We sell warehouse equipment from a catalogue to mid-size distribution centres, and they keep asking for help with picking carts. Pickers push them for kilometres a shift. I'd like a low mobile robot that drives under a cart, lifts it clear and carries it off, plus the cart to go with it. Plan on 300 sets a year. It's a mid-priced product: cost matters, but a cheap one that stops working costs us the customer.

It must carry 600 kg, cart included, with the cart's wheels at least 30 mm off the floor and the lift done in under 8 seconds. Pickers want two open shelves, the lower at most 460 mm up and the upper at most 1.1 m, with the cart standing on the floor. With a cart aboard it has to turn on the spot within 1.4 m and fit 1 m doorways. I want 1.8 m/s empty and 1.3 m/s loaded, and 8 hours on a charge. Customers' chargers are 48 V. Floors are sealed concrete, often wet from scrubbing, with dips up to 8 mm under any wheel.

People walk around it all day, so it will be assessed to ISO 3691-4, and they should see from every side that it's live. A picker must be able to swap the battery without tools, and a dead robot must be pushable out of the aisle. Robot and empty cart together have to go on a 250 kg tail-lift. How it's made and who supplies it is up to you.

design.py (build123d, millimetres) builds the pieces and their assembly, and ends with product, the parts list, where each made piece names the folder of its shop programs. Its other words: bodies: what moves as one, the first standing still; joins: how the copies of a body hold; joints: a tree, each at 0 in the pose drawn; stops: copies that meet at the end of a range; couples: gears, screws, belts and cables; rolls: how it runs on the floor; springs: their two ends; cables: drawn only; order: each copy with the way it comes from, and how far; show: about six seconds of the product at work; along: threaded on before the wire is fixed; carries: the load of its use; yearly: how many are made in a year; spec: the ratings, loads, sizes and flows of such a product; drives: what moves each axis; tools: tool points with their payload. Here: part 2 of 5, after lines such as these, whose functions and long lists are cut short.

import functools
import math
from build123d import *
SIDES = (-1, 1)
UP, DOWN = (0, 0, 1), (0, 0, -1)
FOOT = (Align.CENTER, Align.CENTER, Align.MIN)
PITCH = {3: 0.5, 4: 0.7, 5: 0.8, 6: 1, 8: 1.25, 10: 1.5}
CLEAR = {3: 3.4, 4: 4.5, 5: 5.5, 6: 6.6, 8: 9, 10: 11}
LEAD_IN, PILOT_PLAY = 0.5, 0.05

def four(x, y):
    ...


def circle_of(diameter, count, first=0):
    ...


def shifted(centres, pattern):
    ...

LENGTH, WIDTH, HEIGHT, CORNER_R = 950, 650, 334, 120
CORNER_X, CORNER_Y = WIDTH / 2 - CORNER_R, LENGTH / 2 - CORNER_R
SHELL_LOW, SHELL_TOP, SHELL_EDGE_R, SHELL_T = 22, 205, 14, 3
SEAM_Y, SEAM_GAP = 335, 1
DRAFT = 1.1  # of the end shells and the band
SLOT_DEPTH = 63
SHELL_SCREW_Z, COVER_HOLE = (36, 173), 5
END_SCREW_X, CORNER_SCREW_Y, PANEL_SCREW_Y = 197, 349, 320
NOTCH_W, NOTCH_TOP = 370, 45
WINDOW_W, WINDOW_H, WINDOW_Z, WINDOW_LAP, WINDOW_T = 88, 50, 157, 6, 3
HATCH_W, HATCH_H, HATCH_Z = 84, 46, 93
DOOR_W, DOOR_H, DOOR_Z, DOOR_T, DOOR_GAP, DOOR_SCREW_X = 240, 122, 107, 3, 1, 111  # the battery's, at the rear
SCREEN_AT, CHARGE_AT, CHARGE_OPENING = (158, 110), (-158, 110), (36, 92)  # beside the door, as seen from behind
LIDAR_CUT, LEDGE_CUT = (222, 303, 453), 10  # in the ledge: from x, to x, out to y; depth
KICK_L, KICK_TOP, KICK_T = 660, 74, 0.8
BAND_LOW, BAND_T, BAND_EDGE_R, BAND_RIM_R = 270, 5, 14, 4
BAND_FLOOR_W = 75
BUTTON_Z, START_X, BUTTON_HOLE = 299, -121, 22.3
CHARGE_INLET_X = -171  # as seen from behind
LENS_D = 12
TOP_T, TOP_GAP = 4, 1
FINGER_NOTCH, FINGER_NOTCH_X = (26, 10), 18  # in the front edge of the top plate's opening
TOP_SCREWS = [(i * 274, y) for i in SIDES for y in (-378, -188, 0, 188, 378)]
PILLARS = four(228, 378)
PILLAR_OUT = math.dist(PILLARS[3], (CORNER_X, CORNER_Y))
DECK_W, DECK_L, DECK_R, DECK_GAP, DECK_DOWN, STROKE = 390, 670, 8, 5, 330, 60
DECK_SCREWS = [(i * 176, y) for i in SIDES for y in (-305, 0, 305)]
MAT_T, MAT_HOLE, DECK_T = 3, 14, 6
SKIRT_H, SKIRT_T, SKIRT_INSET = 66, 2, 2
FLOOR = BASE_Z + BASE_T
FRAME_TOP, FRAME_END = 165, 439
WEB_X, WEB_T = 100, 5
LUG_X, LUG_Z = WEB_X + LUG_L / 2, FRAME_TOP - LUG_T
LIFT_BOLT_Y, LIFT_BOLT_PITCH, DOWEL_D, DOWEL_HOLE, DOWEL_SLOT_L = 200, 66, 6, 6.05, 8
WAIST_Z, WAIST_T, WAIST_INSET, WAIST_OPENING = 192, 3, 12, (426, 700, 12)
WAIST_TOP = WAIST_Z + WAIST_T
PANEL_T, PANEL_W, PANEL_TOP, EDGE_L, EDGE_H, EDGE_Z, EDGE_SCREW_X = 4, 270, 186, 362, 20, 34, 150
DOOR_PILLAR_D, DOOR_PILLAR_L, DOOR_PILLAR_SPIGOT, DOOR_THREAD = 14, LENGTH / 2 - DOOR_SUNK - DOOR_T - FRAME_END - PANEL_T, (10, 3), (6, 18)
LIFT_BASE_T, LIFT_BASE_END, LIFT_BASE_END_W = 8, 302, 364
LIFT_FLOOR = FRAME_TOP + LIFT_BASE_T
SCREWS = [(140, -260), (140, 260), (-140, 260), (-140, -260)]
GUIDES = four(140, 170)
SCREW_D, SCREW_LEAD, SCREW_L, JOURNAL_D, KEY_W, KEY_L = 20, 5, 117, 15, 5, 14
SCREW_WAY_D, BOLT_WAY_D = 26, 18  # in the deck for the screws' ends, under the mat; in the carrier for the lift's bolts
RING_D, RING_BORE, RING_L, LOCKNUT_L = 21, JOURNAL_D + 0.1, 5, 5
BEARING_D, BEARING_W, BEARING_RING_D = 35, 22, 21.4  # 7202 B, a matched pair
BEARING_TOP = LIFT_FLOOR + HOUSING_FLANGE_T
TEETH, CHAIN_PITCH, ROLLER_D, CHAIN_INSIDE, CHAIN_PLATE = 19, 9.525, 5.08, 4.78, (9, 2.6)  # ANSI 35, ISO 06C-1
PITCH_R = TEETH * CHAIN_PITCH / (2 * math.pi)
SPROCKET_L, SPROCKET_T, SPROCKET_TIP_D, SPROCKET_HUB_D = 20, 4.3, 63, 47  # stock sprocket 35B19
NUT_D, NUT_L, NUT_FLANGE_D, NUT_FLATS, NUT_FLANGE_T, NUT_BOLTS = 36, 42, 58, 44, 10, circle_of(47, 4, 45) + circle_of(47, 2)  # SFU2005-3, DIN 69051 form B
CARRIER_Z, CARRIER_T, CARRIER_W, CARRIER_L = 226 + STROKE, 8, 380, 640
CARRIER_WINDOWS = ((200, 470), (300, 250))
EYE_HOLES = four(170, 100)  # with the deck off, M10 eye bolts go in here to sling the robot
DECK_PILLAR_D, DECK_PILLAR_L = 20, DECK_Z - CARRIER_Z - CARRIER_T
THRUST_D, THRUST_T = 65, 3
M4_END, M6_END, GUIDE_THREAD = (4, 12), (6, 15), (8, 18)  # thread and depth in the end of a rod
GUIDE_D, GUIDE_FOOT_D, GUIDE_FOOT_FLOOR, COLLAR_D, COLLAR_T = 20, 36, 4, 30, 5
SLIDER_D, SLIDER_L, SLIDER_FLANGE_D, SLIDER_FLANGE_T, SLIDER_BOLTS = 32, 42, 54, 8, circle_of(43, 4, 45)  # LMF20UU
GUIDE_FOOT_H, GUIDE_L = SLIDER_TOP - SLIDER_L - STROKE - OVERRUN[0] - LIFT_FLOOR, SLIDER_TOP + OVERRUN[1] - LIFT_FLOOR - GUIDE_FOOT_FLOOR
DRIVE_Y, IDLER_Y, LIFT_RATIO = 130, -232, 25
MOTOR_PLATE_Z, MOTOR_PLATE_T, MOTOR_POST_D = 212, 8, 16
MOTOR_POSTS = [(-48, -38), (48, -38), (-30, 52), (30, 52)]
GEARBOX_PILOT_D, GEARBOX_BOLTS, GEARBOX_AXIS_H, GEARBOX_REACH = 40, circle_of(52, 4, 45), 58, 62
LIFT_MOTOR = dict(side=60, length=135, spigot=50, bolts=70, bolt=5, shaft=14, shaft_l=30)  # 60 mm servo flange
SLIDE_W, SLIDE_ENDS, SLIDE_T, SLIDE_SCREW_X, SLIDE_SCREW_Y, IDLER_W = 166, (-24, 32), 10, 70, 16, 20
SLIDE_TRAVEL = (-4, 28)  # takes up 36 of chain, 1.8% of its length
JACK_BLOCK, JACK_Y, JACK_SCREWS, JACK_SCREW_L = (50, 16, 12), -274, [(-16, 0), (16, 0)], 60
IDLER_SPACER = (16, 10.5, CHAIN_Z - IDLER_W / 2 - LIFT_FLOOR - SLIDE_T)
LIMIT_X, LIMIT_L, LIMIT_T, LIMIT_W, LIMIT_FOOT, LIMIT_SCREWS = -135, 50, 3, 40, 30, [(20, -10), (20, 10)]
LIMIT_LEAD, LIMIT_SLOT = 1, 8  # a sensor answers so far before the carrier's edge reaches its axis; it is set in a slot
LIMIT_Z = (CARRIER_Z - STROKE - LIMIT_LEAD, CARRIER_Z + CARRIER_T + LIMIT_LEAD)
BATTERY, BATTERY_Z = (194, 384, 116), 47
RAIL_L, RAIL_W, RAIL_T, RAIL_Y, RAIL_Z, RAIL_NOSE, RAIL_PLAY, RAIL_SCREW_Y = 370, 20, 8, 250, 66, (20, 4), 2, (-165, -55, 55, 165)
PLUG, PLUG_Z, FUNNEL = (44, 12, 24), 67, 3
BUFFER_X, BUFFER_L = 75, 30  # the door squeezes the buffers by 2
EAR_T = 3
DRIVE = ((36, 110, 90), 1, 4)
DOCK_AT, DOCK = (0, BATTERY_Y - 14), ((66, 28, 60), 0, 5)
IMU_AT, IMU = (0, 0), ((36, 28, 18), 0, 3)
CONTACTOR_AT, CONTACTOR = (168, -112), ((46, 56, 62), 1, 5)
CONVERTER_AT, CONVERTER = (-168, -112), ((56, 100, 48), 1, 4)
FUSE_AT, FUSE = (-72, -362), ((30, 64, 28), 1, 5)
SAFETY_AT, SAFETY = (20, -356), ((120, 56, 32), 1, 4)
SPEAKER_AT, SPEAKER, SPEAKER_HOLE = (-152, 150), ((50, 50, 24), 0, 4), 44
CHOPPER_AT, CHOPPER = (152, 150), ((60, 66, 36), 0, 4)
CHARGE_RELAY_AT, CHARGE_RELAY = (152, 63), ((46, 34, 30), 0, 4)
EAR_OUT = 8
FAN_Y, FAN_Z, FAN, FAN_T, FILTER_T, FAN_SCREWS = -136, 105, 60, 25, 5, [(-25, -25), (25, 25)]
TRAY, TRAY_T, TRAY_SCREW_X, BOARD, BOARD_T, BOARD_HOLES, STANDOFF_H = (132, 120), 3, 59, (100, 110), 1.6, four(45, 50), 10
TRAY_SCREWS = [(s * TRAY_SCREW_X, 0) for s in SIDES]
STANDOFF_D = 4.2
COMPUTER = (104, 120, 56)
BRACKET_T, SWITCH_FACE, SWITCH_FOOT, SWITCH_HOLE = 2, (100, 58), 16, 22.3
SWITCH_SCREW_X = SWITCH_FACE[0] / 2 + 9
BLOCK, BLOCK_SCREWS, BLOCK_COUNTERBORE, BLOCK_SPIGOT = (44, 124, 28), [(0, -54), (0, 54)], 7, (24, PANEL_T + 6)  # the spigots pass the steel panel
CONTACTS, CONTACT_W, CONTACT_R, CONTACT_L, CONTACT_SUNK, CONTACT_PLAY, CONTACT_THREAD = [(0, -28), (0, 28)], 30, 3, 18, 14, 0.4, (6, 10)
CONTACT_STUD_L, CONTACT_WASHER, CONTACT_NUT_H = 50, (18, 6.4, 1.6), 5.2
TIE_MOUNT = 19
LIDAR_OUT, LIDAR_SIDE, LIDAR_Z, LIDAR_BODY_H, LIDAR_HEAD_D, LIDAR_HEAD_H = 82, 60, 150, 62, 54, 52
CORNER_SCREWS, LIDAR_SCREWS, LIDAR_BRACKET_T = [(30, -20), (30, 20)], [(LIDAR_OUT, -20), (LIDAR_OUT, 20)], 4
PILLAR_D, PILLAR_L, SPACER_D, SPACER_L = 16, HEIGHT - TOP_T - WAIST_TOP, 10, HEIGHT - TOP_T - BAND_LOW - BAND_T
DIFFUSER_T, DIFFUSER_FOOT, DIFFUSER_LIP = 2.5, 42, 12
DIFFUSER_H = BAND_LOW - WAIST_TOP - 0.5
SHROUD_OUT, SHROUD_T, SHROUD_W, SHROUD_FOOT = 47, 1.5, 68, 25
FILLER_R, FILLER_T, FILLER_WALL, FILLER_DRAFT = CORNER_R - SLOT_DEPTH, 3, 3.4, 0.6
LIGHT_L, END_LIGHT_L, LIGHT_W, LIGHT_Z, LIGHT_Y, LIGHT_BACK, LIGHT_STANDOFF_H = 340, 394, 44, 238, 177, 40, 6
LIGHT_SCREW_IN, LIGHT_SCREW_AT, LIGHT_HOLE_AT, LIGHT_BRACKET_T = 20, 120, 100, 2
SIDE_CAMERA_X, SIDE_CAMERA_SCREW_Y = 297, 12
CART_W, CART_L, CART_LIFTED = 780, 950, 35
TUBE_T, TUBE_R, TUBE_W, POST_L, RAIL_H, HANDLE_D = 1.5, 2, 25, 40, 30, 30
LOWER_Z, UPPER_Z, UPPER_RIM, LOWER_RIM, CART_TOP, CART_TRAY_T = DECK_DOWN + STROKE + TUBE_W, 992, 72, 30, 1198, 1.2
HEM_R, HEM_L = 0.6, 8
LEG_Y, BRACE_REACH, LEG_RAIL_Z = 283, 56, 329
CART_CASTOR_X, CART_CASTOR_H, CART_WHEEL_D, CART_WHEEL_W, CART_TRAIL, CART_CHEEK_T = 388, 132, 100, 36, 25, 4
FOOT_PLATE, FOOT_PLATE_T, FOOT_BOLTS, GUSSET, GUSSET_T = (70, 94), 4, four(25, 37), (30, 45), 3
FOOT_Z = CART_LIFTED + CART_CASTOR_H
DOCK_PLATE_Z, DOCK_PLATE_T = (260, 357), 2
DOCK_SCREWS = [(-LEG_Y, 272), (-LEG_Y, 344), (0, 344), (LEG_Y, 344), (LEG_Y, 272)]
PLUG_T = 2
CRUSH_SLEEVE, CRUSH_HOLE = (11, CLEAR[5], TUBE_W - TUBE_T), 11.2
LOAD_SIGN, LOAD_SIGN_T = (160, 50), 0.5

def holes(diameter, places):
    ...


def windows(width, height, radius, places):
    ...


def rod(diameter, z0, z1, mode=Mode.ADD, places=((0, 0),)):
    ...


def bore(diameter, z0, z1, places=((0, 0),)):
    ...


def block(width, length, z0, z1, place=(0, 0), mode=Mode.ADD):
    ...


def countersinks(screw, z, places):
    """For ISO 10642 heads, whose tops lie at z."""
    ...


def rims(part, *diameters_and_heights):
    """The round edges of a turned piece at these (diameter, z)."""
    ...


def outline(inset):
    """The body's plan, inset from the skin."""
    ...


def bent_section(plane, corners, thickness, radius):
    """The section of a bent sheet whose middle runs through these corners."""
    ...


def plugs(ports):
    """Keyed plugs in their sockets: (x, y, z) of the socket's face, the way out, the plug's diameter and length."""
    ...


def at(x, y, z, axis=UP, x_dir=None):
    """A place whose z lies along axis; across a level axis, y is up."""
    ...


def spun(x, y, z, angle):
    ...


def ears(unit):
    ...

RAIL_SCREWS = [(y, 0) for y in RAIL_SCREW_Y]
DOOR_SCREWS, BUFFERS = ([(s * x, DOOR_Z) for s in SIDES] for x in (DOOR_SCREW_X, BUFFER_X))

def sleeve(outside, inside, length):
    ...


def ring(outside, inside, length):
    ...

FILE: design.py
KEY_AT = RING_L + SPROCKET_L / 2  # above the bearings
SHOULDER_AT, JOURNAL_END = 2 * RING_L + SPROCKET_L, -BEARING_W - RING_L - LOCKNUT_L - 3


def make_dowel():
    with BuildPart() as part:
        rod(DOWEL_D, 0, 2 * LIFT_BASE_T)
        chamfer(part.edges().filter_by(GeomType.CIRCLE), 0.6)
    return part.part


def make_key():
    with BuildPart() as part:
        with BuildSketch(Plane.YZ.offset(JOURNAL_D / 2 - 3)):
            with Locations((0, KEY_AT)):
                SlotOverall(KEY_L, KEY_W, rotation=90)
        extrude(amount=KEY_W)
    return part.part


def make_ball_screw():
    """z = 0 is the top of its bearings. A key in its hexagon socket holds it while the locknut is tightened."""
    with BuildPart() as part:
        rod(JOURNAL_D, JOURNAL_END, SHOULDER_AT)
        rod(SCREW_D, SHOULDER_AT, SHOULDER_AT + SCREW_L)
        chamfer(rims(part, (SCREW_D, SHOULDER_AT + SCREW_L), (JOURNAL_D, JOURNAL_END)), 2 * LEAD_IN)
        add(make_key(), mode=Mode.SUBTRACT)
        with BuildSketch(Plane.XY.offset(JOURNAL_END)):
            RegularPolygon(6 / 2, 6, major_radius=False)
        extrude(amount=8, mode=Mode.SUBTRACT)
    return part.part


def make_spindle_ring():
    """Three on a screw: under its shoulder, between sprocket and bearings, and over the locknut, which so stands clear of the housing."""
    return sleeve(RING_D, RING_BORE, RING_L)


def make_locknut():
    with BuildPart() as part:
        rod(25, -LOCKNUT_L, -1)
        rod(21, -1, 0)
        bore(JOURNAL_D, -LOCKNUT_L, 0)
        with Locations((0, 0, -3)), PolarLocations(12.5, 4):
            Box(4, 4, 4, mode=Mode.SUBTRACT)
    return part.part


def make_ball_nut():
    with BuildPart() as part:
        rod(NUT_FLANGE_D, -NUT_FLANGE_T, 0)
        block(NUT_FLANGE_D + 2, NUT_FLATS, -NUT_FLANGE_T, 0, mode=Mode.INTERSECT)
        rod(NUT_D, 0, NUT_L - NUT_FLANGE_T)
        chamfer(rims(part, (NUT_D, NUT_L - NUT_FLANGE_T)), 2 * LEAD_IN)
        bore(SCREW_D + 0.1, -NUT_FLANGE_T, NUT_L)
        bore(CLEAR[6], -NUT_FLANGE_T, 0, NUT_BOLTS)
    return part.part


def toothed_disc(z):
    """A seat for a roller lies on +x."""
    seat = ROLLER_D / 2 + 0.15
    with BuildSketch(Plane.XY.offset(z)) as disc:
        Circle(SPROCKET_TIP_D / 2)
        with PolarLocations(PITCH_R, TEETH):
            Circle(seat, mode=Mode.SUBTRACT)
            Polygon((-0.8, -2.3), (3, -4), (3, 4), (-0.8, 2.3), align=None, mode=Mode.SUBTRACT)
    return disc.sketch


def make_sprocket():
    with BuildPart() as part:
        extrude(toothed_disc(SPROCKET_L), amount=-SPROCKET_T)
        rod(SPROCKET_HUB_D, 0, SPROCKET_L)
        bore(JOURNAL_D, 0, SPROCKET_L)
        block(2 * 2.3 + 1, KEY_W, 0, SPROCKET_L, (JOURNAL_D / 2 - 0.5, 0), Mode.SUBTRACT)
    return part.part


def make_idler_sprocket():
    with BuildPart() as part:
        extrude(toothed_disc(0), amount=SPROCKET_T / 2, both=True)
        rod(36, -4, 4)
        bore(16.1, -4, 4)
        bore(20.1, -2.1, 2.1)
    return part.part


def make_idler_bearing():
    with BuildPart() as part:
        rod(16, -IDLER_W / 2, IDLER_W / 2)
        rod(20, -2, 2)
        bore(10.1, -IDLER_W / 2, IDLER_W / 2)
    return part.part


# The chain runs anticlockwise round the four screws; the drive sprocket and the idler lie on its back
CHAIN_WHEELS = [(SCREWS[0], 1), (SCREWS[1], 1), ((0, DRIVE_Y), -1), (SCREWS[2], 1), (SCREWS[3], 1), ((0, IDLER_Y), -1)]


def chain_wraps():
    """For each wheel: its centre, its sense, the angle at which the chain meets it, and the angle of wrap."""
    headings = []
    for (a, sa), (b, sb) in zip(CHAIN_WHEELS, CHAIN_WHEELS[1:] + CHAIN_WHEELS[:1]):
        headings.append(math.atan2(b[1] - a[1], b[0] - a[0]) - math.asin((sb - sa) * PITCH_R / math.dist(a, b)))
    return [(centre, sense, headings[k - 1] - sense * math.pi / 2, sense * (headings[k] - headings[k - 1]) % (2 * math.pi)) for k, (centre, sense) in enumerate(CHAIN_WHEELS)]


def chain_line(out):
    """The chain's pitch line, moved outward."""
    arcs = [[Vector(x + (PITCH_R + sense * out) * math.cos(a), y + (PITCH_R + sense * out) * math.sin(a)) for a in (start, start + sense * wrap / 2, start + sense * wrap)] for (x, y), sense, start, wrap in chain_wraps()]
    return [edge for arc, following in zip(arcs, arcs[1:] + arcs[:1]) for edge in (Edge.make_three_point_arc(*arc), Edge.make_line(arc[2], following[0]))]


@functools.cache
def chain_rollers():
    edges = chain_line(0)
    total = sum(e.length for e in edges)
    links, rollers, run = 2 * round(total / CHAIN_PITCH / 2), [], 0
    for edge in edges:
        while (s := len(rollers) * total / links - run) < edge.length - 1e-6:
            rollers.append(tuple(edge.position_at(s / edge.length))[:2])
        run += edge.length
    return rollers


def meshed(centre, z):
    """The place of a sprocket, turned so that its seats take the rollers."""
    seated = [p for p in chain_rollers() if math.dist(p, centre) < PITCH_R + 0.001]
    x, y = seated[len(seated) // 2]
    return spun(*centre, z, math.degrees(math.atan2(y - centre[1], x - centre[0])))


def make_chain():
    height, thickness = CHAIN_PLATE
    with BuildPart() as part:
        band = Face(Wire(chain_line(height / 2)), [Wire(chain_line(-height / 2))])
        for z in (-CHAIN_INSIDE / 2 - thickness, CHAIN_INSIDE / 2):
            extrude(band.moved(Pos(0, 0, z)), amount=thickness, dir=UP)
        rod(ROLLER_D, -CHAIN_INSIDE / 2, CHAIN_INSIDE / 2, places=chain_rollers())
    return part.part


def make_tensioner_slide():
    with BuildPart() as part:
        with BuildSketch():
            with Locations((0, sum(SLIDE_ENDS) / 2)):
                RectangleRounded(SLIDE_W, SLIDE_ENDS[1] - SLIDE_ENDS[0], 8)
            holes(10, [(0, 0)])
            with Locations(*[(s * SLIDE_SCREW_X, SLIDE_SCREW_Y - sum(SLIDE_TRAVEL) / 2) for s in SIDES]):
                SlotCenterToCenter(SLIDE_TRAVEL[1] - SLIDE_TRAVEL[0], CLEAR[8], rotation=90, mode=Mode.SUBTRACT)
        extrude(amount=SLIDE_T)
    return part.part


def make_jack_block():
    """Its screw pushes the tensioner slide into the chain."""
    width, length, height = JACK_BLOCK
    with BuildPart() as part:
        with BuildSketch():
            RectangleRounded(width, length, 3)
            holes(CLEAR[5], JACK_SCREWS)
        extrude(amount=height)
        with Locations(at(0, 0, height / 2, (0, 1, 0))):
            bore(6, -length, length)
    return part.part


def make_idler_spacer():
    return sleeve(*IDLER_SPACER)


def make_motor_post():
    return sleeve(MOTOR_POST_D, CLEAR[8], MOTOR_PLATE_Z - LIFT_FLOOR)


def make_motor_plate():
    with BuildPart() as part:
        with BuildSketch() as plate:
            Polygon((-66, -52), (66, -52), (42, 66), (-42, 66), align=None)
            fillet(plate.vertices(), 12)
            holes(GEARBOX_PILOT_D, [(0, 0)])
            holes(CLEAR[5], GEARBOX_BOLTS)
            holes(CLEAR[8], MOTOR_POSTS)
        extrude(amount=MOTOR_PLATE_T)
    return part.part


GEARBOX_Z = MOTOR_PLATE_Z + MOTOR_PLATE_T
GEARBOX_INPUT = at(0, -GEARBOX_REACH, GEARBOX_AXIS_H, (0, 1, 0), (0, 0, 1))


def make_lift_reducer():
    """Right-angle planetary reducer: output down from z = 0, input from -y."""
    with BuildPart() as part:
        rod(64, 0, 30)
        rod(GEARBOX_PILOT_D - 0.03, -3, 0)
        block(62, 62, GEARBOX_AXIS_H - 31, GEARBOX_AXIS_H + 31)
        with Locations(GEARBOX_INPUT):
            block(LIFT_MOTOR["side"], LIFT_MOTOR["side"], 0, GEARBOX_REACH - 30)
            bore(LIFT_MOTOR["spigot"], 0, 4)
            bore(26.1, 0, GEARBOX_REACH - 10)
            bore(5, 0, 14, circle_of(LIFT_MOTOR["bolts"], 4, 45))
        bore(20.1, -3, GEARBOX_AXIS_H + 12)
        bore(40.1, 6, 26)
        bore(5, 0, 14, GEARBOX_BOLTS)
    return part.part


def make_lift_reducer_input():
    with BuildPart() as part:
        rod(26, 6, GEARBOX_REACH - 10.5)
        bore(LIFT_MOTOR["shaft"], 0, LIFT_MOTOR["shaft_l"] + 1)
    return part.part


def make_lift_reducer_output():
    """z = 0 lies level with the top of the screws' bearings."""
    face = GEARBOX_Z - BEARING_TOP
    with BuildPart() as part:
        rod(JOURNAL_D, RING_L + 0.5, RING_L + SPROCKET_L)
        rod(20, RING_L + SPROCKET_L, face + GEARBOX_AXIS_H + 11)
        rod(40, face + 6.1, face + 25.9)
        bore(5, RING_L, RING_L + 12)
        add(make_key(), mode=Mode.SUBTRACT)
    return part.part


def make_guide_foot():
    """Piloted in the lift base; the linear bush comes down on its top, as the lift's lower stop."""
    with BuildPart() as part:
        rod(GUIDE_FOOT_D, 0, GUIDE_FOOT_H)
        rod(GUIDE_D - PILOT_PLAY, 1 - LIFT_BASE_T, 0)
        bore(GUIDE_D, GUIDE_FOOT_FLOOR, GUIDE_FOOT_H)
        chamfer(rims(part, (GUIDE_D, GUIDE_FOOT_H), (GUIDE_FOOT_D, GUIDE_FOOT_H), (GUIDE_D - PILOT_PLAY, 1 - LIFT_BASE_T)), LEAD_IN)
        bore(CLEAR[8], -LIFT_BASE_T, GUIDE_FOOT_FLOOR)
    return part.part


def stud(diameter, length, low, high):
    """A rod that is tapped at both ends: (thread, depth) of each."""
    with BuildPart() as part:
        rod(diameter, 0, length)
        chamfer(part.edges().filter_by(GeomType.CIRCLE), LEAD_IN)
        for (thread, depth), end in ((low, at(0, 0, 0)), (high, at(0, 0, length, DOWN))):
            with Locations(end):
                bore(thread, 0, depth)
                bore(thread - PITCH[thread], depth, depth + 3 * PITCH[thread])
    return part.part


def make_guide_shaft():
    return stud(GUIDE_D - 0.03, GUIDE_L, GUIDE_THREAD, GUIDE_THREAD)  # ground shafting 20 g6, drawn with the bush's play


def make_stop_collar():
    with BuildPart() as part:
        with BuildSketch():
            Circle(COLLAR_D / 2)
            holes(CLEAR[8], [(0, 0)])
        extrude(amount=COLLAR_T)
    return part.part


def make_linear_bush():
    with BuildPart() as part:
        rod(SLIDER_FLANGE_D, 0, SLIDER_FLANGE_T)
        rod(SLIDER_D, SLIDER_FLANGE_T - SLIDER_L, 0)
        bore(GUIDE_D + 0.01, -SLIDER_L, SLIDER_L)
        chamfer(rims(part, (SLIDER_D, SLIDER_FLANGE_T - SLIDER_L), (GUIDE_D + 0.01, SLIDER_FLANGE_T - SLIDER_L)), LEAD_IN)
        bore(CLEAR[5], 0, SLIDER_FLANGE_T, SLIDER_BOLTS)
    return part.part


def make_carrier():
    with BuildPart() as part:
        with BuildSketch():
            RectangleRounded(CARRIER_W, CARRIER_L, 14)
            for size in CARRIER_WINDOWS:
                windows(*size, 20, [(0, 0)])
            windows(200, 60, 20, [(0, s * CARRIER_L / 2) for s in SIDES])
            holes(NUT_D + 0.5, SCREWS)
            holes(SLIDER_D + 0.5, GUIDES)
            holes(CLEAR[6], shifted(SCREWS, NUT_BOLTS) + DECK_SCREWS)
            holes(5, shifted(GUIDES, SLIDER_BOLTS))
            holes(10, EYE_HOLES)
            holes(BOLT_WAY_D, four(LUG_X - LIFT_BOLT_PITCH / 2, LIFT_BOLT_Y))
            with Locations(*four(LUG_X + LIFT_BOLT_PITCH / 2 + BOLT_WAY_D / 2, LIFT_BOLT_Y)):
                SlotCenterToCenter(BOLT_WAY_D, BOLT_WAY_D, mode=Mode.SUBTRACT)
        extrude(amount=CARRIER_T)
    return part.part


def make_deck_pillar():
    return stud(DECK_PILLAR_D, DECK_PILLAR_L, M6_END, M6_END)


def make_limit_bracket():
    with BuildPart() as part:
        extrude(bent_section(Plane.XZ, [(LIMIT_FOOT, LIMIT_T / 2), (LIMIT_T / 2, LIMIT_T / 2), (LIMIT_T / 2, LIMIT_Z[1] - LIFT_FLOOR + 16)], LIMIT_T, LIMIT_T), amount=LIMIT_W / 2, both=True)
        bore(CLEAR[5], 0, LIMIT_T, LIMIT_SCREWS)
        with BuildSketch(Plane.YZ):
            with Locations(*[(0, z - LIFT_FLOOR) for z in LIMIT_Z]):
                SlotCenterToCenter(LIMIT_SLOT, 12.5, rotation=90)
        extrude(amount=LIMIT_T, mode=Mode.SUBTRACT)
    return part.part


# ======== Deck
def make_deck():
    with BuildPart() as part:
        with BuildSketch():
            RectangleRounded(DECK_W, DECK_L, DECK_R)
            holes(CLEAR[6], DECK_SCREWS)
            holes(SCREW_WAY_D, SCREWS)
        extrude(amount=DECK_T)
        countersinks(6, DECK_T, DECK_SCREWS)
    return part.part


def make_deck_mat():
    with BuildPart() as part:
        with BuildSketch():
            RectangleRounded(DECK_W, DECK_L, DECK_R)
            holes(MAT_HOLE, DECK_SCREWS)
        extrude(amount=MAT_T)
    return part.part


def make_thrust_tube():
    """Takes the load from the deck straight down to a ball nut."""
    return ring(THRUST_D, THRUST_D - 2 * THRUST_T, DECK_PILLAR_L)


def make_deck_skirt():
    """One of two halves, butt-welded into a frame that stiffens the deck."""
    x, y = (DECK_W - SKIRT_T) / 2 - SKIRT_INSET, (DECK_L - SKIRT_T) / 2 - SKIRT_INSET
    with BuildPart() as part:
        extrude(bent_section(Plane.XY, [(-x, 0), (-x, y), (x, y), (x, 0)], SKIRT_T, 2 * SKIRT_T), amount=SKIRT_H, dir=DOWN)
    return part.part


# ======== Covers
def shell_side(y):
    """Half the front shell's width, where its sides leave the corners with their draft."""
    return CORNER_X + CORNER_R / math.cos(math.radians(DRAFT)) + (y + CORNER_Y) * math.tan(math.radians(DRAFT))


def end_shell_form(inset, low, back):
    """The front shell's body, inset from the skin, from z = low and back to that y."""
    with BuildPart() as form:
        with BuildSketch(Plane.XY.offset(low)) as plan:
            nose, rear = inset - LENGTH / 2, back + 2 * SHELL_EDGE_R
            Polygon(*[(s * (shell_side(y) - inset), y) for s, y in ((-1, nose), (1, nose), (1, rear), (-1, rear))], align=None)
            fillet(plan.vertices().group_by(Axis.Y)[0], CORNER_R - inset)
        extrude(amount=SHELL_TOP - low + 20)
        split(bisect_by=Plane((0, -SEAM_Y, SHELL_TOP - inset)).rotated((DRAFT, 0, 0)), keep=Keep.BOTTOM)
        fillet(form.faces().sort_by(Axis.Z)[-1].edges(), SHELL_EDGE_R - inset)
        split(bisect_by=Plane.XZ.offset(-back), keep=Keep.TOP)
    return form.part


def ledge_opening():
    """Inside the ledge, with the lidar's notch."""
    with BuildSketch(Plane.XY.offset(SHELL_TOP - LEDGE_CUT)) as opening:
        outline(SLOT_DEPTH - 1)
        with Locations(((LIDAR_CUT[0] + LIDAR_CUT[1]) / 2, 0)):
            RectangleRounded(LIDAR_CUT[1] - LIDAR_CUT[0], 2 * LIDAR_CUT[2], 40)
    return opening.sketch


# Width, height and place of the openings in the shells' faces
FRONT_OPENINGS = [(WINDOW_W, WINDOW_H, (0, WINDOW_Z)), (HATCH_W, HATCH_H, (0, HATCH_Z))]
REAR_OPENINGS = [(WINDOW_H, WINDOW_W, SCREEN_AT), (*CHARGE_OPENING, CHARGE_AT), (DOOR_W + 2 * DOOR_GAP, DOOR_H + 2 * DOOR_GAP + 8, (0, DOOR_Z - 4))]  # the door's runs into the notch


def face_openings(sizes):
    with BuildSketch(Plane.XZ.offset(LENGTH / 2)) as openings:
        for width, height, place in [*sizes, (NOTCH_W, 2 * (NOTCH_TOP - SHELL_LOW), (0, SHELL_LOW))]:
            with Locations(place):
                RectangleRounded(width, height, 4)
    return openings.sketch


def end_shell(openings):
    with BuildPart() as part:
        add(end_shell_form(0, SHELL_LOW, -SEAM_Y))
        add(end_shell_form(SHELL_T, 0, 10 - SEAM_Y), mode=Mode.SUBTRACT)
        extrude(ledge_opening(), amount=20, mode=Mode.SUBTRACT)
        extrude(face_openings(openings), amount=2 * SHELL_T, both=True, mode=Mode.SUBTRACT)
        with BuildSketch(Plane.XZ.offset(LENGTH / 2)):
            with Locations(*[(s * END_SCREW_X, z) for s in SIDES for z in SHELL_SCREW_Z]):
                Circle(COVER_HOLE / 2)
        extrude(amount=2 * SHELL_T, both=True, mode=Mode.SUBTRACT)
        with BuildSketch(Plane.YZ):
            with Locations(*[(-CORNER_SCREW_Y, z) for z in SHELL_SCREW_Z]):
                Circle(COVER_HOLE / 2)
        extrude(amount=WIDTH, both=True, mode=Mode.SUBTRACT)
    return part.part


def make_end_shell():
    return end_shell(FRONT_OPENINGS)


def make_rear_shell():
    return end_shell(REAR_OPENINGS)  # from the same forming tool


def make_battery_door():
    with BuildPart() as part:
        with BuildSketch():
            with Locations((0, DOOR_Z)):
                RectangleRounded(DOOR_W, DOOR_H, 3)
            holes(CLEAR[6], DOOR_SCREWS + BUFFERS)
        extrude(amount=DOOR_T)
    return part.part


def make_side_panel():
    """Its outside is at x = 0."""
    with BuildPart() as part:
        corners = [(-SHELL_T / 2, SHELL_LOW), (-SHELL_T / 2, SHELL_TOP - SHELL_T / 2), (1 - SLOT_DEPTH, SHELL_TOP - SHELL_T / 2)]
        extrude(bent_section(Plane.XZ, corners, SHELL_T, SHELL_EDGE_R - SHELL_T), amount=SEAM_Y - SEAM_GAP, both=True)
        with BuildSketch(Plane.YZ):
            with Locations(*[(s * PANEL_SCREW_Y, z) for s in SIDES for z in SHELL_SCREW_Z]):
                Circle(COVER_HOLE / 2)
        extrude(amount=-SHELL_T, mode=Mode.SUBTRACT)
    return part.part


def make_kick_strip():
    with BuildPart() as part:
        with BuildSketch():
            with Locations((0, (SHELL_LOW + KICK_TOP) / 2)):
                RectangleRounded(KICK_L, KICK_TOP - SHELL_LOW, 4)
            holes(COVER_HOLE, [(s * PANEL_SCREW_Y, SHELL_SCREW_Z[0]) for s in SIDES])
        extrude(amount=KICK_T)
    return part.part


def make_window():
    with BuildPart() as part:
        with BuildSketch():
            RectangleRounded(WINDOW_W + 2 * WINDOW_LAP, WINDOW_H + WINDOW_LAP, 4)
        extrude(amount=WINDOW_T)
    return part.part


def band_inset(z):
    return (HEIGHT - z) * math.tan(math.radians(DRAFT))


def band_form(inset, top):
    """The band's body, inset from the skin: a tub that is open at the top."""
    with BuildPart() as form:
        with BuildSketch(Plane.XY.offset(top)):
            outline(inset + band_inset(top))
        extrude(amount=BAND_LOW + inset - top, taper=DRAFT)
        fillet(form.faces().sort_by(Axis.Z)[0].edges(), BAND_EDGE_R - inset)
    return form.part


def on_band(along, turn):
    """A place on the band's outside at the buttons' height; turn is 0 at the front, 90 at +x."""
    half = (WIDTH if turn % 180 else LENGTH) / 2
    return Rot(0, 0, turn) * Pos(along, band_inset(BUTTON_Z) - half, BUTTON_Z) * Rot(90 + DRAFT, 0, 0)


BUTTONS = [on_band(0, 0), on_band(0, 180), on_band(START_X, 0), on_band(START_X, 180), on_band(-START_X, 180), on_band(CHARGE_INLET_X, 180)]  # two stops and start; at the rear the brake release, its inlet and a hand charger's
LENSES = [on_band(0, 90), on_band(0, 270)]
SIDE_CAMERA_SCREWS = four(SIDE_CAMERA_X, SIDE_CAMERA_SCREW_Y)


def make_band():
    with BuildPart() as part:
        add(band_form(0, HEIGHT))
        fillet(part.faces().sort_by(Axis.Z)[-1].edges(), BAND_RIM_R)
        add(band_form(BAND_T, HEIGHT + 10), mode=Mode.SUBTRACT)
        with BuildSketch(Plane.XY.offset(BAND_LOW)):
            outline(BAND_FLOOR_W)
        extrude(amount=BAND_T, mode=Mode.SUBTRACT)
        bore(CLEAR[4], BAND_LOW, BAND_LOW + BAND_T, TOP_SCREWS)
        bore(CLEAR[3], BAND_LOW, BAND_LOW + BAND_T, SIDE_CAMERA_SCREWS)
        with Locations(*BUTTONS):
            Cylinder(BUTTON_HOLE / 2, 3 * BAND_T, mode=Mode.SUBTRACT)
        with Locations(*LENSES):
            Cylinder(LENS_D / 2, 3 * BAND_T, mode=Mode.SUBTRACT)
    return part.part


def make_top_plate():
    with BuildPart() as part:
        with BuildSketch():
            outline(BAND_T + TOP_GAP)
            windows(DECK_W + 2 * DECK_GAP, DECK_L + 2 * DECK_GAP, DECK_R + DECK_GAP, [(0, 0)])
            windows(FINGER_NOTCH[0], 2 * FINGER_NOTCH[1], 4, [(FINGER_NOTCH_X, -DECK_L / 2 - DECK_GAP)])
            holes(CLEAR[4], TOP_SCREWS + PILLARS)
        extrude(amount=TOP_T)
        countersinks(4, TOP_T, TOP_SCREWS + PILLARS)
    return part.part


def make_top_pillar():
    return stud(PILLAR_D, PILLAR_L, M6_END, M4_END)


def make_band_spacer():
    return stud(SPACER_D, SPACER_L, M4_END, M4_END)


# ======== The slot
def diffuser_section():
    """Its face is at x = 0."""
    t = DIFFUSER_T
    with BuildSketch(Plane.XZ) as section:
        Polygon((-DIFFUSER_FOOT, 0), (0, 0), (0, DIFFUSER_H), (-DIFFUSER_LIP, DIFFUSER_H), (-DIFFUSER_LIP, DIFFUSER_H - t), (-t, DIFFUSER_H - t), (-t, t), (-DIFFUSER_FOOT, t), align=None)
        fillet(section.vertices().filter_by_position(Axis.X, -t - 0.1, 0.1), t / 2)
    return section.sketch


def diffuser_screws(lights):
    return [(-LIGHT_SCREW_IN, y + s * LIGHT_SCREW_AT) for y in lights for s in SIDES]


def diffuser(half_length, lights):
    with BuildPart() as part:
        extrude(diffuser_section(), amount=half_length - LEAD_IN, both=True)
        bore(CLEAR[3], 0, DIFFUSER_T, diffuser_screws(lights))
    return part.part


def make_side_diffuser():
    return diffuser(CORNER_Y, (-LIGHT_Y, LIGHT_Y))


def make_end_diffuser():
    return diffuser(CORNER_X, (0,))


LIGHT_FOOT_Z = WAIST_TOP + DIFFUSER_T


def make_light_bracket():
    """Its face is at x = 0. It is the back wall and the floor of the light's room, and throws stray light forward."""
    t = LIGHT_BRACKET_T
    with BuildPart() as part:
        extrude(bent_section(Plane.XZ, [(LIGHT_BACK - DIFFUSER_LIP - t, t / 2), (-t / 2, t / 2), (-t / 2, LIGHT_Z - LIGHT_FOOT_Z + LIGHT_W / 2)], t, t), amount=LIGHT_L / 2, both=True)
        bore(CLEAR[3], 0, t, [(LIGHT_BACK - LIGHT_SCREW_IN, s * LIGHT_SCREW_AT) for s in SIDES])
        with BuildSketch(Plane.YZ):
            with Locations(*[(s * LIGHT_HOLE_AT, LIGHT_Z - LIGHT_FOOT_Z) for s in SIDES]):
                Circle(STANDOFF_D / 2)
        extrude(amount=-t, mode=Mode.SUBTRACT)
    return part.part

def board(size, screws):
    with BuildPart() as part:
        with BuildSketch():
            Rectangle(*size)
            holes(3.2, screws)
        extrude(amount=BOARD_T)
    return part.part


def make_light_board():
    return board((LIGHT_L, LIGHT_W), [(s * LIGHT_HOLE_AT, 0) for s in SIDES])


def make_end_light_board():
    return board((END_LIGHT_L, LIGHT_W), [(s * LIGHT_HOLE_AT, 0) for s in SIDES])


def make_corner_filler():
    """About the centre of the corner's radius, x along the diagonal."""
    with BuildPart() as part:
        with BuildSketch():
            Circle(FILLER_R)
            Polygon((0, 0), (FILLER_R, -FILLER_R), (FILLER_R, FILLER_R), align=None, mode=Mode.INTERSECT)
        extrude(amount=DIFFUSER_H, taper=FILLER_DRAFT)
        with BuildSketch(Plane.XY.offset(FILLER_T)):
            Circle(FILLER_R - FILLER_WALL)
        extrude(amount=DIFFUSER_H, taper=-FILLER_DRAFT, mode=Mode.SUBTRACT)
        block(28, 40, 0, FILLER_T, (0, 0), Mode.SUBTRACT)
        bore(PILLAR_D + 1, 0, FILLER_T, [(PILLAR_OUT, 0)])
        bore(CLEAR[3], 0, FILLER_T, CORNER_SCREWS)
    return part.part


def make_lidar_bracket():
    """Hangs under the waist plate; about the centre of the corner's radius, x along the diagonal"""
    t, wall = LIDAR_BRACKET_T, LIDAR_OUT - LIDAR_SIDE / 2 - LIDAR_BRACKET_T / 2
    with BuildPart() as part:
        extrude(bent_section(Plane.XZ, [(18, WAIST_Z - t / 2), (wall - t, WAIST_Z - t / 2), (wall - t, LIDAR_Z - t / 2), (LIDAR_OUT + 20, LIDAR_Z - t / 2)], t, t), amount=LIDAR_SIDE / 2, both=True)
        bore(4, WAIST_Z - t, WAIST_Z, CORNER_SCREWS)
        bore(CLEAR[6], WAIST_Z - t, WAIST_Z, [(PILLAR_OUT, 0)])
        bore(CLEAR[4], LIDAR_Z - t, LIDAR_Z, LIDAR_SCREWS)
    return part.part


def make_lidar_shroud():
    """Shuts the slot behind the lidar, in its blind quarter."""
    t = SHROUD_T
    with BuildPart() as part:
        extrude(bent_section(Plane.XZ, [(SHROUD_FOOT, t / 2), (SHROUD_OUT - t / 2, t / 2), (SHROUD_OUT - t / 2, DIFFUSER_H)], t, t), amount=SHROUD_W / 2, both=True)
        chamfer(part.edges().filter_by(Axis.Z).group_by(Axis.X)[0], SHROUD_W / 2 - SHROUD_FOOT)  # mitred to the diffusers' ends
        bore(PILLAR_D + 1, 0, t, [(PILLAR_OUT, 0)])
        bore(CLEAR[4], 0, t, CORNER_SCREWS)
    return part.part


LIDAR_PORTS = [((0, -LIDAR_SIDE / 2 + 3, z), (-1, -1, 0), 9, 22) for z in (12, 28)]


def make_lidar():
    with BuildPart() as part:
        with BuildSketch():
            RectangleRounded(LIDAR_SIDE, LIDAR_SIDE, 12)
        extrude(amount=LIDAR_BODY_H)
        chamfer(part.edges().group_by(Axis.Z)[-1], 2)
        bore(4, 0, 9, shifted([(-LIDAR_OUT, 0)], LIDAR_SCREWS))
        plugs(LIDAR_PORTS)
    return part.part


def make_lidar_hood():
    with BuildPart() as part:
        Cone(LIDAR_HEAD_D / 2 - 2, LIDAR_HEAD_D / 2, LIDAR_HEAD_H, align=FOOT)
        fillet(part.edges().group_by(Axis.Z)[-1], 3)
    return part.part


# ======== Electrics
def make_battery_rail():
    with BuildPart() as part:
        with BuildSketch():
            x, y, (nose, taper) = RAIL_L / 2, RAIL_W / 2, RAIL_NOSE
            Polygon(*[(s * u, s * v) for s in SIDES for u, v in ((x - nose, -y), (x, taper - y), (x, y - taper), (x - nose, y))], align=None)
            holes(CLEAR[4], RAIL_SCREWS)
        extrude(amount=RAIL_T)
        countersinks(4, RAIL_T, RAIL_SCREWS)
    return part.part


def make_battery():
    """Its blind-mate plug is at y = 0, its handle at the far end."""
    width, length, height = BATTERY
    groove_top, plug_low = RAIL_Z + RAIL_W / 2 - BATTERY_Z, PLUG_Z - PLUG[2] / 2 - BATTERY_Z
    with BuildPart() as part:
        block(width, length, 0, height, (0, length / 2))
        for s in SIDES:
            block(2 * (RAIL_T + RAIL_PLAY), 2 * length + 2, groove_top - RAIL_W - RAIL_PLAY, groove_top, (s * WEB_X, 0), Mode.SUBTRACT)
        chamfer(part.edges().group_by(Axis.Y)[0], 3)
        block(*PLUG[:2], plug_low, plug_low + PLUG[2], (0, -PLUG[1] / 2))
        chamfer(part.edges().group_by(Axis.Y)[0], 2)
        block(100, 22, 52, 64, (0, length + 11))
        block(76, 14, 52, 64, (0, length + 7), Mode.SUBTRACT)
    return part.part


def top_ports(unit, diameter, places, length=10):
    return [((x, y, unit[0][2]), UP, diameter, length) for x, y in places]


def floor_unit(unit, ports):
    size, along, screw = unit
    with BuildPart() as part:
        with BuildSketch():
            RectangleRounded(size[0], size[1], 3)
        extrude(amount=size[2])
        with BuildSketch():
            SlotCenterToCenter(size[along] + 2 * EAR_OUT, 2.6 * screw, rotation=90 * along)
            holes(CLEAR[screw], ears(unit))
        extrude(amount=EAR_T)
        plugs(ports)
    return part.part


ELBOW, ELBOW_Y = 16, -44  # the drives' supply plugs are angled
DRIVE_PORTS = [((0, ELBOW_Y - ELBOW / 2, DRIVE[0][2] + ELBOW / 2), (0, -1, 0), 12, 6)] + top_ports(DRIVE, 12, [(-7, 44)], 8) + top_ports(DRIVE, 8, [(9, 28), (-8, -22), (8, -22), (-8, 4), (8, -4)])  # supply, motor, encoder, bus in and out, two inputs
DOCK_PORTS = top_ports(DOCK, 11, [(-20, -6), (20, -6)]) + top_ports(DOCK, 7, [(0, -6)])  # plus, minus, bus
IMU_PORTS = top_ports(IMU, 7, [(0, 0)])
CONTACTOR_PORTS = top_ports(CONTACTOR, 11, [(-11, -12), (11, -12)]) + top_ports(CONTACTOR, 7, [(0, 15)])  # its poles; coil with mirror contact
CONVERTER_PORTS = top_ports(CONVERTER, 9, [(0, -34), (0, 34)])
FUSE_PORTS = top_ports(FUSE, 11, [(0, 20), (0, -20)])
SAFETY_PORTS = top_ports(SAFETY, 7, [(x, y) for y in (-15, 15) for x in range(-48, 49, 16)] + [(-48, 0), (-32, 0)], 8)
CHOPPER_PORTS = top_ports(CHOPPER, 9, [(0, -20)])
CHARGE_RELAY_PORTS = top_ports(CHARGE_RELAY, 8, [(-14, 8), (0, 8)]) + top_ports(CHARGE_RELAY, 10, [(-10, -8)]) + top_ports(CHARGE_RELAY, 6, [(14, -8)]) + top_ports(CHARGE_RELAY, 8, [(14, 8)])  # two from the contacts, outlet, coil, second outlet terminal
SPEAKER_PORTS = top_ports(SPEAKER, 6, [(0, 0)])


def make_battery_dock():
    """Its socket floats, and a funnel leads the plug in; both are drawn as one with the bracket"""
    width, height = PLUG[0] + 0.4, PLUG[2] + 0.4
    with BuildPart() as part:
        add(floor_unit(DOCK, DOCK_PORTS))
        with BuildSketch(Plane(at(0, DOCK[0][1] / 2, PLUG_Z - FLOOR, (0, -1, 0)))) as mouth:
            Rectangle(width + 2 * FUNNEL, height + 2 * FUNNEL)
        extrude(mouth.sketch, amount=FUNNEL, taper=45, mode=Mode.SUBTRACT)
        block(width, 2 * PLUG[1] + 2, PLUG_Z - FLOOR - height / 2, PLUG_Z - FLOOR + height / 2, (0, DOCK[0][1] / 2), Mode.SUBTRACT)
    return part.part


def make_speaker():
    """Its cone looks down, through its hole in the base plate."""
    with BuildPart() as part:
        add(floor_unit(SPEAKER, SPEAKER_PORTS))
        Cone(23.5, 8, 9, align=FOOT, mode=Mode.SUBTRACT)
    return part.part


def make_servo_drive():
    with BuildPart() as part:
        add(floor_unit(DRIVE, DRIVE_PORTS[1:]))
        block(ELBOW, ELBOW, DRIVE[0][2], DRIVE[0][2] + ELBOW, (0, ELBOW_Y))
        plugs(DRIVE_PORTS[:1])
        with Locations(*[(DRIVE[0][0] / 2, 0, z) for z in range(14, DRIVE[0][2] - 8, 9)]):
            Box(12, DRIVE[0][1], 5, mode=Mode.SUBTRACT)
    return part.part


COMPUTER_PORTS = [((x, y, COMPUTER[2]), UP, 8, 8) for x in (-38, -14, 10, 34) for y in (-38, 0, 38)]


def make_computer():
    with BuildPart() as part:
        block(COMPUTER[0], COMPUTER[1], 0, COMPUTER[2])
        with BuildSketch():
            RectangleRounded(TRAY[0], 40, 4)
            holes(CLEAR[5], TRAY_SCREWS)
        extrude(amount=TRAY_T)
        with Locations(*[(0, s * COMPUTER[1] / 2, z) for s in SIDES for z in range(10, COMPUTER[2] - 6, 8)]):
            Box(COMPUTER[0], 12, 4, mode=Mode.SUBTRACT)
        plugs(COMPUTER_PORTS)
    return part.part


def make_board_tray():
    with BuildPart() as part:
        with BuildSketch():
            RectangleRounded(*TRAY, 5)
            holes(STANDOFF_D, BOARD_HOLES)
            holes(CLEAR[5], TRAY_SCREWS)
        extrude(amount=TRAY_T)
    return part.part


def make_power_board():
    return board(BOARD, BOARD_HOLES)


def make_signal_board():
    return board(BOARD, BOARD_HOLES)


FAN_PORTS = [((0, FAN / 2, FAN_T - 6), (0, 1, 0), 5, 5)]


def make_fan():
    with BuildPart() as part:
        with BuildSketch():
            RectangleRounded(FAN, FAN, 4)
            holes(FAN - 4, [(0, 0)])
            holes(CLEAR[4], four(25, 25))
        extrude(amount=FAN_T)
        rod(26, 0, FAN_T - 3)
        with Locations((0, 0, 1.5)), PolarLocations(20, 4):
            Box(18, 3, 3)
        with Locations((0, 0, FAN_T / 2)), PolarLocations(19.5, 7), Locations(Rot(40, 0, 0)):
            Box(14, 1.2, 16)
        plugs(FAN_PORTS)
    return part.part


def make_fan_filter():
    """A guard of slats; the fleece behind them isn't drawn"""
    with BuildPart() as part:
        with BuildSketch():
            RectangleRounded(FAN, FAN, 4)
            holes(CLEAR[4], four(25, 25))
            with GridLocations(0, 6, 1, 7):
                Rectangle(FAN - 10, 4.5, mode=Mode.SUBTRACT)
        extrude(amount=FILTER_T)
    return part.part


KNOB_H = 8
SWITCH_DEPTH = LENGTH / 2 - KNOB_H - FRAME_END - PANEL_T


def make_switch_panel():
    """The grey panel behind the lower opening of the front shell."""
    t, x = BRACKET_T, SWITCH_FACE[0] / 2 - BRACKET_T / 2
    with BuildPart() as part:
        corners = [(-x - SWITCH_FOOT, t / 2), (-x, t / 2), (-x, SWITCH_DEPTH - t / 2), (x, SWITCH_DEPTH - t / 2), (x, t / 2), (x + SWITCH_FOOT, t / 2)]
        extrude(bent_section(Plane.XZ, corners, t, t), amount=SWITCH_FACE[1] / 2 - 3, both=True)
        bore(CLEAR[4], 0, t, [(s * SWITCH_SCREW_X, 0) for s in SIDES])
        bore(SWITCH_HOLE, t, SWITCH_DEPTH)
    return part.part


def back_ports(depth, diameter, places):
    return [((x, y, -depth), DOWN, diameter, 8) for x, y in places]


SWITCH_PORTS = back_ports(36, 10, [(-9, 0), (9, 0)])
BUTTON_PORTS, SENSOR_PORTS = back_ports(38, 7, [(0, 0)]), back_ports(0, 7, [(0, 0)])
RELEASE_PORTS = back_ports(38, 5, circle_of(12, 3, 90))  # brake battery with the inlet behind it, safety controller, brakes


def make_main_switch():
    """Goes in from behind the panel, whose face is at z = 0."""
    with BuildPart() as part:
        rod(40, -36, -BRACKET_T)
        rod(22, -BRACKET_T, 4)
        block(5, 18, 4, KNOB_H)
        plugs(SWITCH_PORTS)
    return part.part


def panel_button(bezel_d, ports=BUTTON_PORTS):
    """For a 22.3 hole; the panel's face is at z = 0."""
    with BuildPart() as part:
        rod(bezel_d, 0, 3)
        chamfer(rims(part, (bezel_d, 3)), 1)
        rod(22, -16, 0)
        rod(20, -38, -16)
        plugs(ports)
    return part.part


def make_stop_button():
    with BuildPart() as part:
        add(panel_button(28))
        rod(18, 3, 10)
        rod(36, 10, 21)
        fillet(rims(part, (36, 21)), 6)
    return part.part


def make_start_button():
    with BuildPart() as part:
        add(panel_button(30))
        rod(22, 3, 5)
        fillet(rims(part, (22, 5)), 1)
    return part.part


def make_release_switch():
    with BuildPart() as part:
        add(panel_button(30, RELEASE_PORTS))
        rod(16, 3, 5)
        block(2, 8, -8, 5, mode=Mode.SUBTRACT)
    return part.part


def make_service_inlet():
    with BuildPart() as part:
        add(panel_button(28))
        bore(14, -10, 3)
        rod(2, -10, -2, places=circle_of(7, 2))
    return part.part


def make_charge_inlet():
    """With its cap on."""
    with BuildPart() as part:
        add(panel_button(28))
        rod(24, 3, 4)
    return part.part


EDGE_RAIL_T, EDGE_RUBBER_T = 12, 25
EDGE_PORTS = back_ports(0, 7, [(EDGE_SCREW_X + 20, 0)])


def make_edge_rail():
    with BuildPart() as part:
        block(EDGE_L, EDGE_H, 0, EDGE_RAIL_T)
        bore(4, 0, 10, [(s * EDGE_SCREW_X, 0) for s in SIDES])
        plugs(EDGE_PORTS)
    return part.part


def make_edge_rubber():
    with BuildPart() as part:
        block(EDGE_L, EDGE_H, 0, EDGE_RUBBER_T)
        fillet(part.edges().filter_by(Axis.X).group_by(Axis.Z)[-1], 8)
        with BuildSketch(Plane.YZ):
            with Locations((0, EDGE_RUBBER_T / 2 + 1)):
                RectangleRounded(EDGE_H - 7, EDGE_RUBBER_T - 9, 5)
        extrude(amount=EDGE_L / 2 - 4, both=True, mode=Mode.SUBTRACT)
    return part.part


def sensor_case(width, height, screw_x, lenses):
    """A camera or screen that is screwed to a panel from behind."""
    with BuildPart() as part:
        with BuildSketch():
            RectangleRounded(width, height, 5)
        extrude(amount=22)
        if lenses:
            rod(11, 22, 24, places=[(x, 0) for x in lenses])
        bore(3, 0, 8, [(s * screw_x, 0) for s in SIDES])
        plugs(SENSOR_PORTS)
    return part.part


SIDE_CAMERA_PORTS = [((0, 18, 26), (0, 1, 0), 7, 8)]


def make_side_camera():
    """Stands on the band's floor and looks along x."""
    with BuildPart() as part:
        block(26, 36, 0, 40)
        with Locations(at(13, 0, BUTTON_Z - BAND_LOW - BAND_T, (1, 0, 0))):
            rod(LENS_D - 1, 0, WIDTH / 2 - SIDE_CAMERA_X - 14)
        bore(3, 0, 8, [(0, s * SIDE_CAMERA_SCREW_Y) for s in SIDES])
        plugs(SIDE_CAMERA_PORTS)
    return part.part


ANTENNA_AT, ANTENNA_PORTS = [(295, -285), (295, 100)], [((0, 35, 7), (0, 1, 0), 5, 6)]


def make_antenna():
    with BuildPart() as part:
        block(20, 70, 0, 12)
        plugs(ANTENNA_PORTS)
    return part.part


BRAKE_BATTERY_AT, BRAKE_BATTERY = (-60, 438), (80, 40, 38)
BRAKE_BATTERY_PORTS = [((x, -BRAKE_BATTERY[1] / 2, 10), (0, -1, 0), 5, 6) for x in (-24, 24)]  # from the service inlet, to the release switch


def make_brake_battery():
    """Stands on the band's floor, between the service inlet and the rear stop button."""
    with BuildPart() as part:
        block(*BRAKE_BATTERY[:2], 0, BRAKE_BATTERY[2])
        plugs(BRAKE_BATTERY_PORTS)
    return part.part


def make_limit_switch():
    """M12 x 1; it senses at z = 0."""
    with BuildPart() as part:
        rod(12, 10 - LIMIT_L, 0)
        rod(9, -LIMIT_L, 0)
    return part.part


def make_charge_block():
    """Its spigots carry the studs, nuts and lugs clear of the steel panel."""
    height, (spigot, spigot_l) = BLOCK[2], BLOCK_SPIGOT
    with BuildPart() as part:
        with BuildSketch():
            RectangleRounded(BLOCK[0], BLOCK[1], 4)
            holes(CLEAR[4], BLOCK_SCREWS)
        extrude(amount=height)
        rod(spigot, -spigot_l, 0, places=CONTACTS)
        with BuildSketch(Plane.XY.offset(height)):
            with Locations(*CONTACTS):
                RectangleRounded(CONTACT_W + CONTACT_PLAY, CONTACT_W + CONTACT_PLAY, CONTACT_R + CONTACT_PLAY / 2)
        extrude(amount=-CONTACT_SUNK, mode=Mode.SUBTRACT)
        bore(CLEAR[6], -spigot_l, height, CONTACTS)
        bore(8, height - BLOCK_COUNTERBORE, height, BLOCK_SCREWS)
    return part.part


def make_charge_contact():
    """Square, so that it can't turn in its pocket. A nut on its stud clamps it in, and a second one holds the cable's lug."""
    thread, depth = CONTACT_THREAD
    with BuildPart() as part:
        with BuildSketch():
            RectangleRounded(CONTACT_W, CONTACT_W, CONTACT_R)
        extrude(amount=CONTACT_L)
        bore(thread, 0, depth)
        bore(thread - PITCH[thread], depth, depth + 3 * PITCH[thread])
    return part.part


def make_contact_stud():
    with BuildPart() as part:
        rod(CONTACT_THREAD[0], -CONTACT_STUD_L, 0)
        chamfer(part.edges().filter_by(GeomType.CIRCLE), 0.6)
    return part.part


def make_door_screw():
    """Waisted under its head, so that it stays in the door; the washer that keeps it there isn't drawn"""
    with BuildPart() as part:
        rod(16, 0, 4)
        rod(4.5, -8, 0)
        rod(DOOR_THREAD[0], -18, -8)
        chamfer(rims(part, (16, 4), (DOOR_THREAD[0], -18)), 0.6)
        block(1.6, 16, 2, 4, mode=Mode.SUBTRACT)
    return part.part


def make_tie_mount():
    with BuildPart() as part:
        block(TIE_MOUNT, TIE_MOUNT, 0, 3)
        chamfer(part.edges().group_by(Axis.Z)[-1], 1)
        block(TIE_MOUNT, 4, 1, 2, mode=Mode.SUBTRACT)
    return part.part


def make_buffer():
    with BuildPart() as part:
        rod(30, 0, BUFFER_L)
        bore(6, 0, 12)
    return part.part


# ======== Cart
def tube(width, height, length):
    """Along z from 0."""
    with BuildPart() as part:
        with BuildSketch():
            RectangleRounded(width, height, TUBE_R)
            windows(width - 2 * TUBE_T, height - 2 * TUBE_T, TUBE_R - TUBE_T, [(0, 0)])
        extrude(amount=length)
    return part.part


def drilled_tube(width, height, length, heights):
    with BuildPart() as part:
        add(tube(width, height, length))
        with BuildSketch(Plane.YZ):
            with Locations(*[(0, z) for z in heights]):
                Circle(CLEAR[5] / 2)
        extrude(amount=-width, mode=Mode.SUBTRACT)
        with BuildSketch(Plane.YZ):
            with Locations(*[(0, z) for z in heights]):
                Circle(CRUSH_HOLE / 2)
        extrude(amount=width, mode=Mode.SUBTRACT)
    return part.part


def make_crush_sleeve():
    return sleeve(*CRUSH_SLEEVE)


SHORT_POST_L = UPPER_Z + RAIL_H + UPPER_RIM - PLUG_T - LOWER_Z
TALL_POST_L = CART_TOP - LOWER_Z
SIDE_RAIL_L, CROSS_RAIL_L, LEG_RAIL_L, BEARER_L = CART_L - 2 * POST_L, CART_W - 2 * TUBE_W, 2 * LEG_Y - POST_L, 2 * LEG_Y + TUBE_W
LEG_Z = FOOT_Z + FOOT_PLATE_T
LEG_HOLES = sorted({z - LEG_Z for _, z in DOCK_SCREWS})
BRACE_L = BRACE_REACH * math.sqrt(2) - RAIL_H


def make_tall_post():
    return tube(TUBE_W, POST_L, TALL_POST_L)


def make_short_post():
    return tube(TUBE_W, POST_L, SHORT_POST_L)


def make_side_rail():
    return tube(TUBE_W, RAIL_H, SIDE_RAIL_L)


def make_cross_rail():
    return tube(TUBE_W, RAIL_H, CROSS_RAIL_L)


def make_bearer():
    return tube(TUBE_W, TUBE_W, BEARER_L)


def make_leg():
    return drilled_tube(TUBE_W, POST_L, LOWER_Z - LEG_Z, LEG_HOLES)


def make_leg_rail():
    return drilled_tube(TUBE_W, RAIL_H, LEG_RAIL_L, [LEG_RAIL_L / 2])


def make_brace():
    """Mitred at both ends; its long side is at -y."""
    with BuildPart() as part:
        with Locations((0, 0, -RAIL_H)):
            add(tube(TUBE_W, RAIL_H, BRACE_L + 2 * RAIL_H))
        split(bisect_by=Plane((0, 0, 0), z_dir=(0, -1, 1)))
        split(bisect_by=Plane((0, 0, BRACE_L), z_dir=(0, -1, -1)))
    return part.part


def make_handle():
    return ring(HANDLE_D, HANDLE_D - 2 * TUBE_T, CROSS_RAIL_L)


def tray_section(plane, width, rim):
    """A floor between two rims, each hemmed inward."""
    t = CART_TRAY_T
    x, fold = (width - t) / 2, rim - HEM_R - t
    with BuildSketch() as hem:
        Circle(HEM_R + t)
        holes(2 * HEM_R, [(0, 0)])
        split(bisect_by=Plane.XZ, keep=Keep.BOTTOM)
        with Locations((-HEM_R, 0)):
            Rectangle(t, HEM_L, align=Align.MAX)
    with BuildSketch(plane) as section:
        with Locations((width / 2 - t - HEM_R, fold)):
            add(hem.sketch)
        mirror(about=Plane.YZ)
        add(bent_section(Plane.XY, [(-x, fold), (-x, t / 2), (x, t / 2), (x, fold)], t, t))
    return section.sketch


def cart_tray(rim):
    """The rims' ends are welded to the posts."""
    with BuildPart() as part:
        extrude(tray_section(Plane.XZ, CART_W, rim), amount=SIDE_RAIL_L / 2, both=True)
        extrude(tray_section(Plane.YZ, CART_L, rim), amount=CROSS_RAIL_L / 2, both=True)
    return part.part


def make_lower_tray():
    return cart_tray(LOWER_RIM)


def make_upper_tray():
    return cart_tray(UPPER_RIM)


def make_foot_plate():
    with BuildPart() as part:
        with BuildSketch():
            RectangleRounded(*FOOT_PLATE, 6)
            holes(CLEAR[8], FOOT_BOLTS)
        extrude(amount=FOOT_PLATE_T)
    return part.part


def make_gusset():
    with BuildPart() as part:
        with BuildSketch():
            Polygon((0, 0), (GUSSET[0], 0), (GUSSET[0], 4), (4, GUSSET[1]), (0, GUSSET[1]), align=None)
        extrude(amount=GUSSET_T / 2, both=True)
    return part.part


def make_docking_plate():
    with BuildPart() as part:
        with BuildSketch():
            with Locations((0, sum(DOCK_PLATE_Z) / 2)):
                RectangleRounded(2 * LEG_Y + POST_L, DOCK_PLATE_Z[1] - DOCK_PLATE_Z[0], 3)
            holes(CLEAR[5], DOCK_SCREWS)
        extrude(amount=DOCK_PLATE_T)
    return part.part


def make_load_sign():
    """Its print isn't drawn."""
    with BuildPart() as part:
        with BuildSketch():
            RectangleRounded(*LOAD_SIGN, 4)
        extrude(amount=LOAD_SIGN_T)
    return part.part


def tube_plug(width, height, wall=TUBE_T, radius=TUBE_R):
    with BuildPart() as part:
        with BuildSketch():
            RectangleRounded(width, height, radius)
        extrude(amount=PLUG_T)
        with BuildSketch():
            RectangleRounded(width - 2 * wall, height - 2 * wall, radius - wall)
            Rectangle(width - 2 * wall - 4, height - 2 * wall - 4, mode=Mode.SUBTRACT)
        extrude(amount=-12)
    return part.part


CART_AXLE = CART_WHEEL_D / 2 - CART_CASTOR_H


def cart_fork_cheeks(trail, top, half):
    """Two cheeks and the axle bolt."""
    half_width = CART_WHEEL_W / 2 + 4 + CART_CHEEK_T
    with BuildPart() as cheeks:
        with BuildSketch(Plane.YZ):
            Polygon((-half, top), (trail - 13, CART_AXLE - 6), (trail, CART_AXLE - 13), (trail + 13, CART_AXLE - 6), (half, top), align=None)
        extrude(amount=half_width, both=True)
        block(2 * (half_width - CART_CHEEK_T), 200, -CART_CASTOR_H, top - 3, mode=Mode.SUBTRACT)
        with Locations(at(0, trail, CART_AXLE, (1, 0, 0))):
            Cylinder(5, 2 * half_width)
            with Locations(*[(0, 0, s * (half_width + 3)) for s in SIDES]):
                Cylinder(8, 6)
    return cheeks.part


def make_swivel_fork():
    with BuildPart() as part:
        add(cart_fork_cheeks(CART_TRAIL, -15, 30))
        rod(70, -18, -10.1)
        bore(16.1, -18, -10)
        bore(27, -22, -18)
        with BuildSketch(Plane.YZ):
            Polygon((28, -15), (28, -18), (50, -24), (70, -36), (72, -33), (51, -21), align=None)  # the brake's pedal
        extrude(amount=15, both=True)
    return part.part


def make_rigid_fork():
    with BuildPart() as part:
        with BuildSketch():
            RectangleRounded(*FOOT_PLATE, 8)
            holes(CLEAR[8], FOOT_BOLTS)
        extrude(amount=-FOOT_PLATE_T)
        add(cart_fork_cheeks(0, -1, 28))
    return part.part


def make_cart_wheel_centre():
    with BuildPart() as part:
        Cylinder(CART_WHEEL_D / 2 - 12, CART_WHEEL_W)
        for z in (-CART_WHEEL_W / 2, CART_WHEEL_W / 2 - 6):
            bore(CART_WHEEL_D - 36, z, z + 6)
        Cylinder(14, CART_WHEEL_W + 7.6)
        bore(10.1, -CART_WHEEL_W, CART_WHEEL_W)
    return part.part
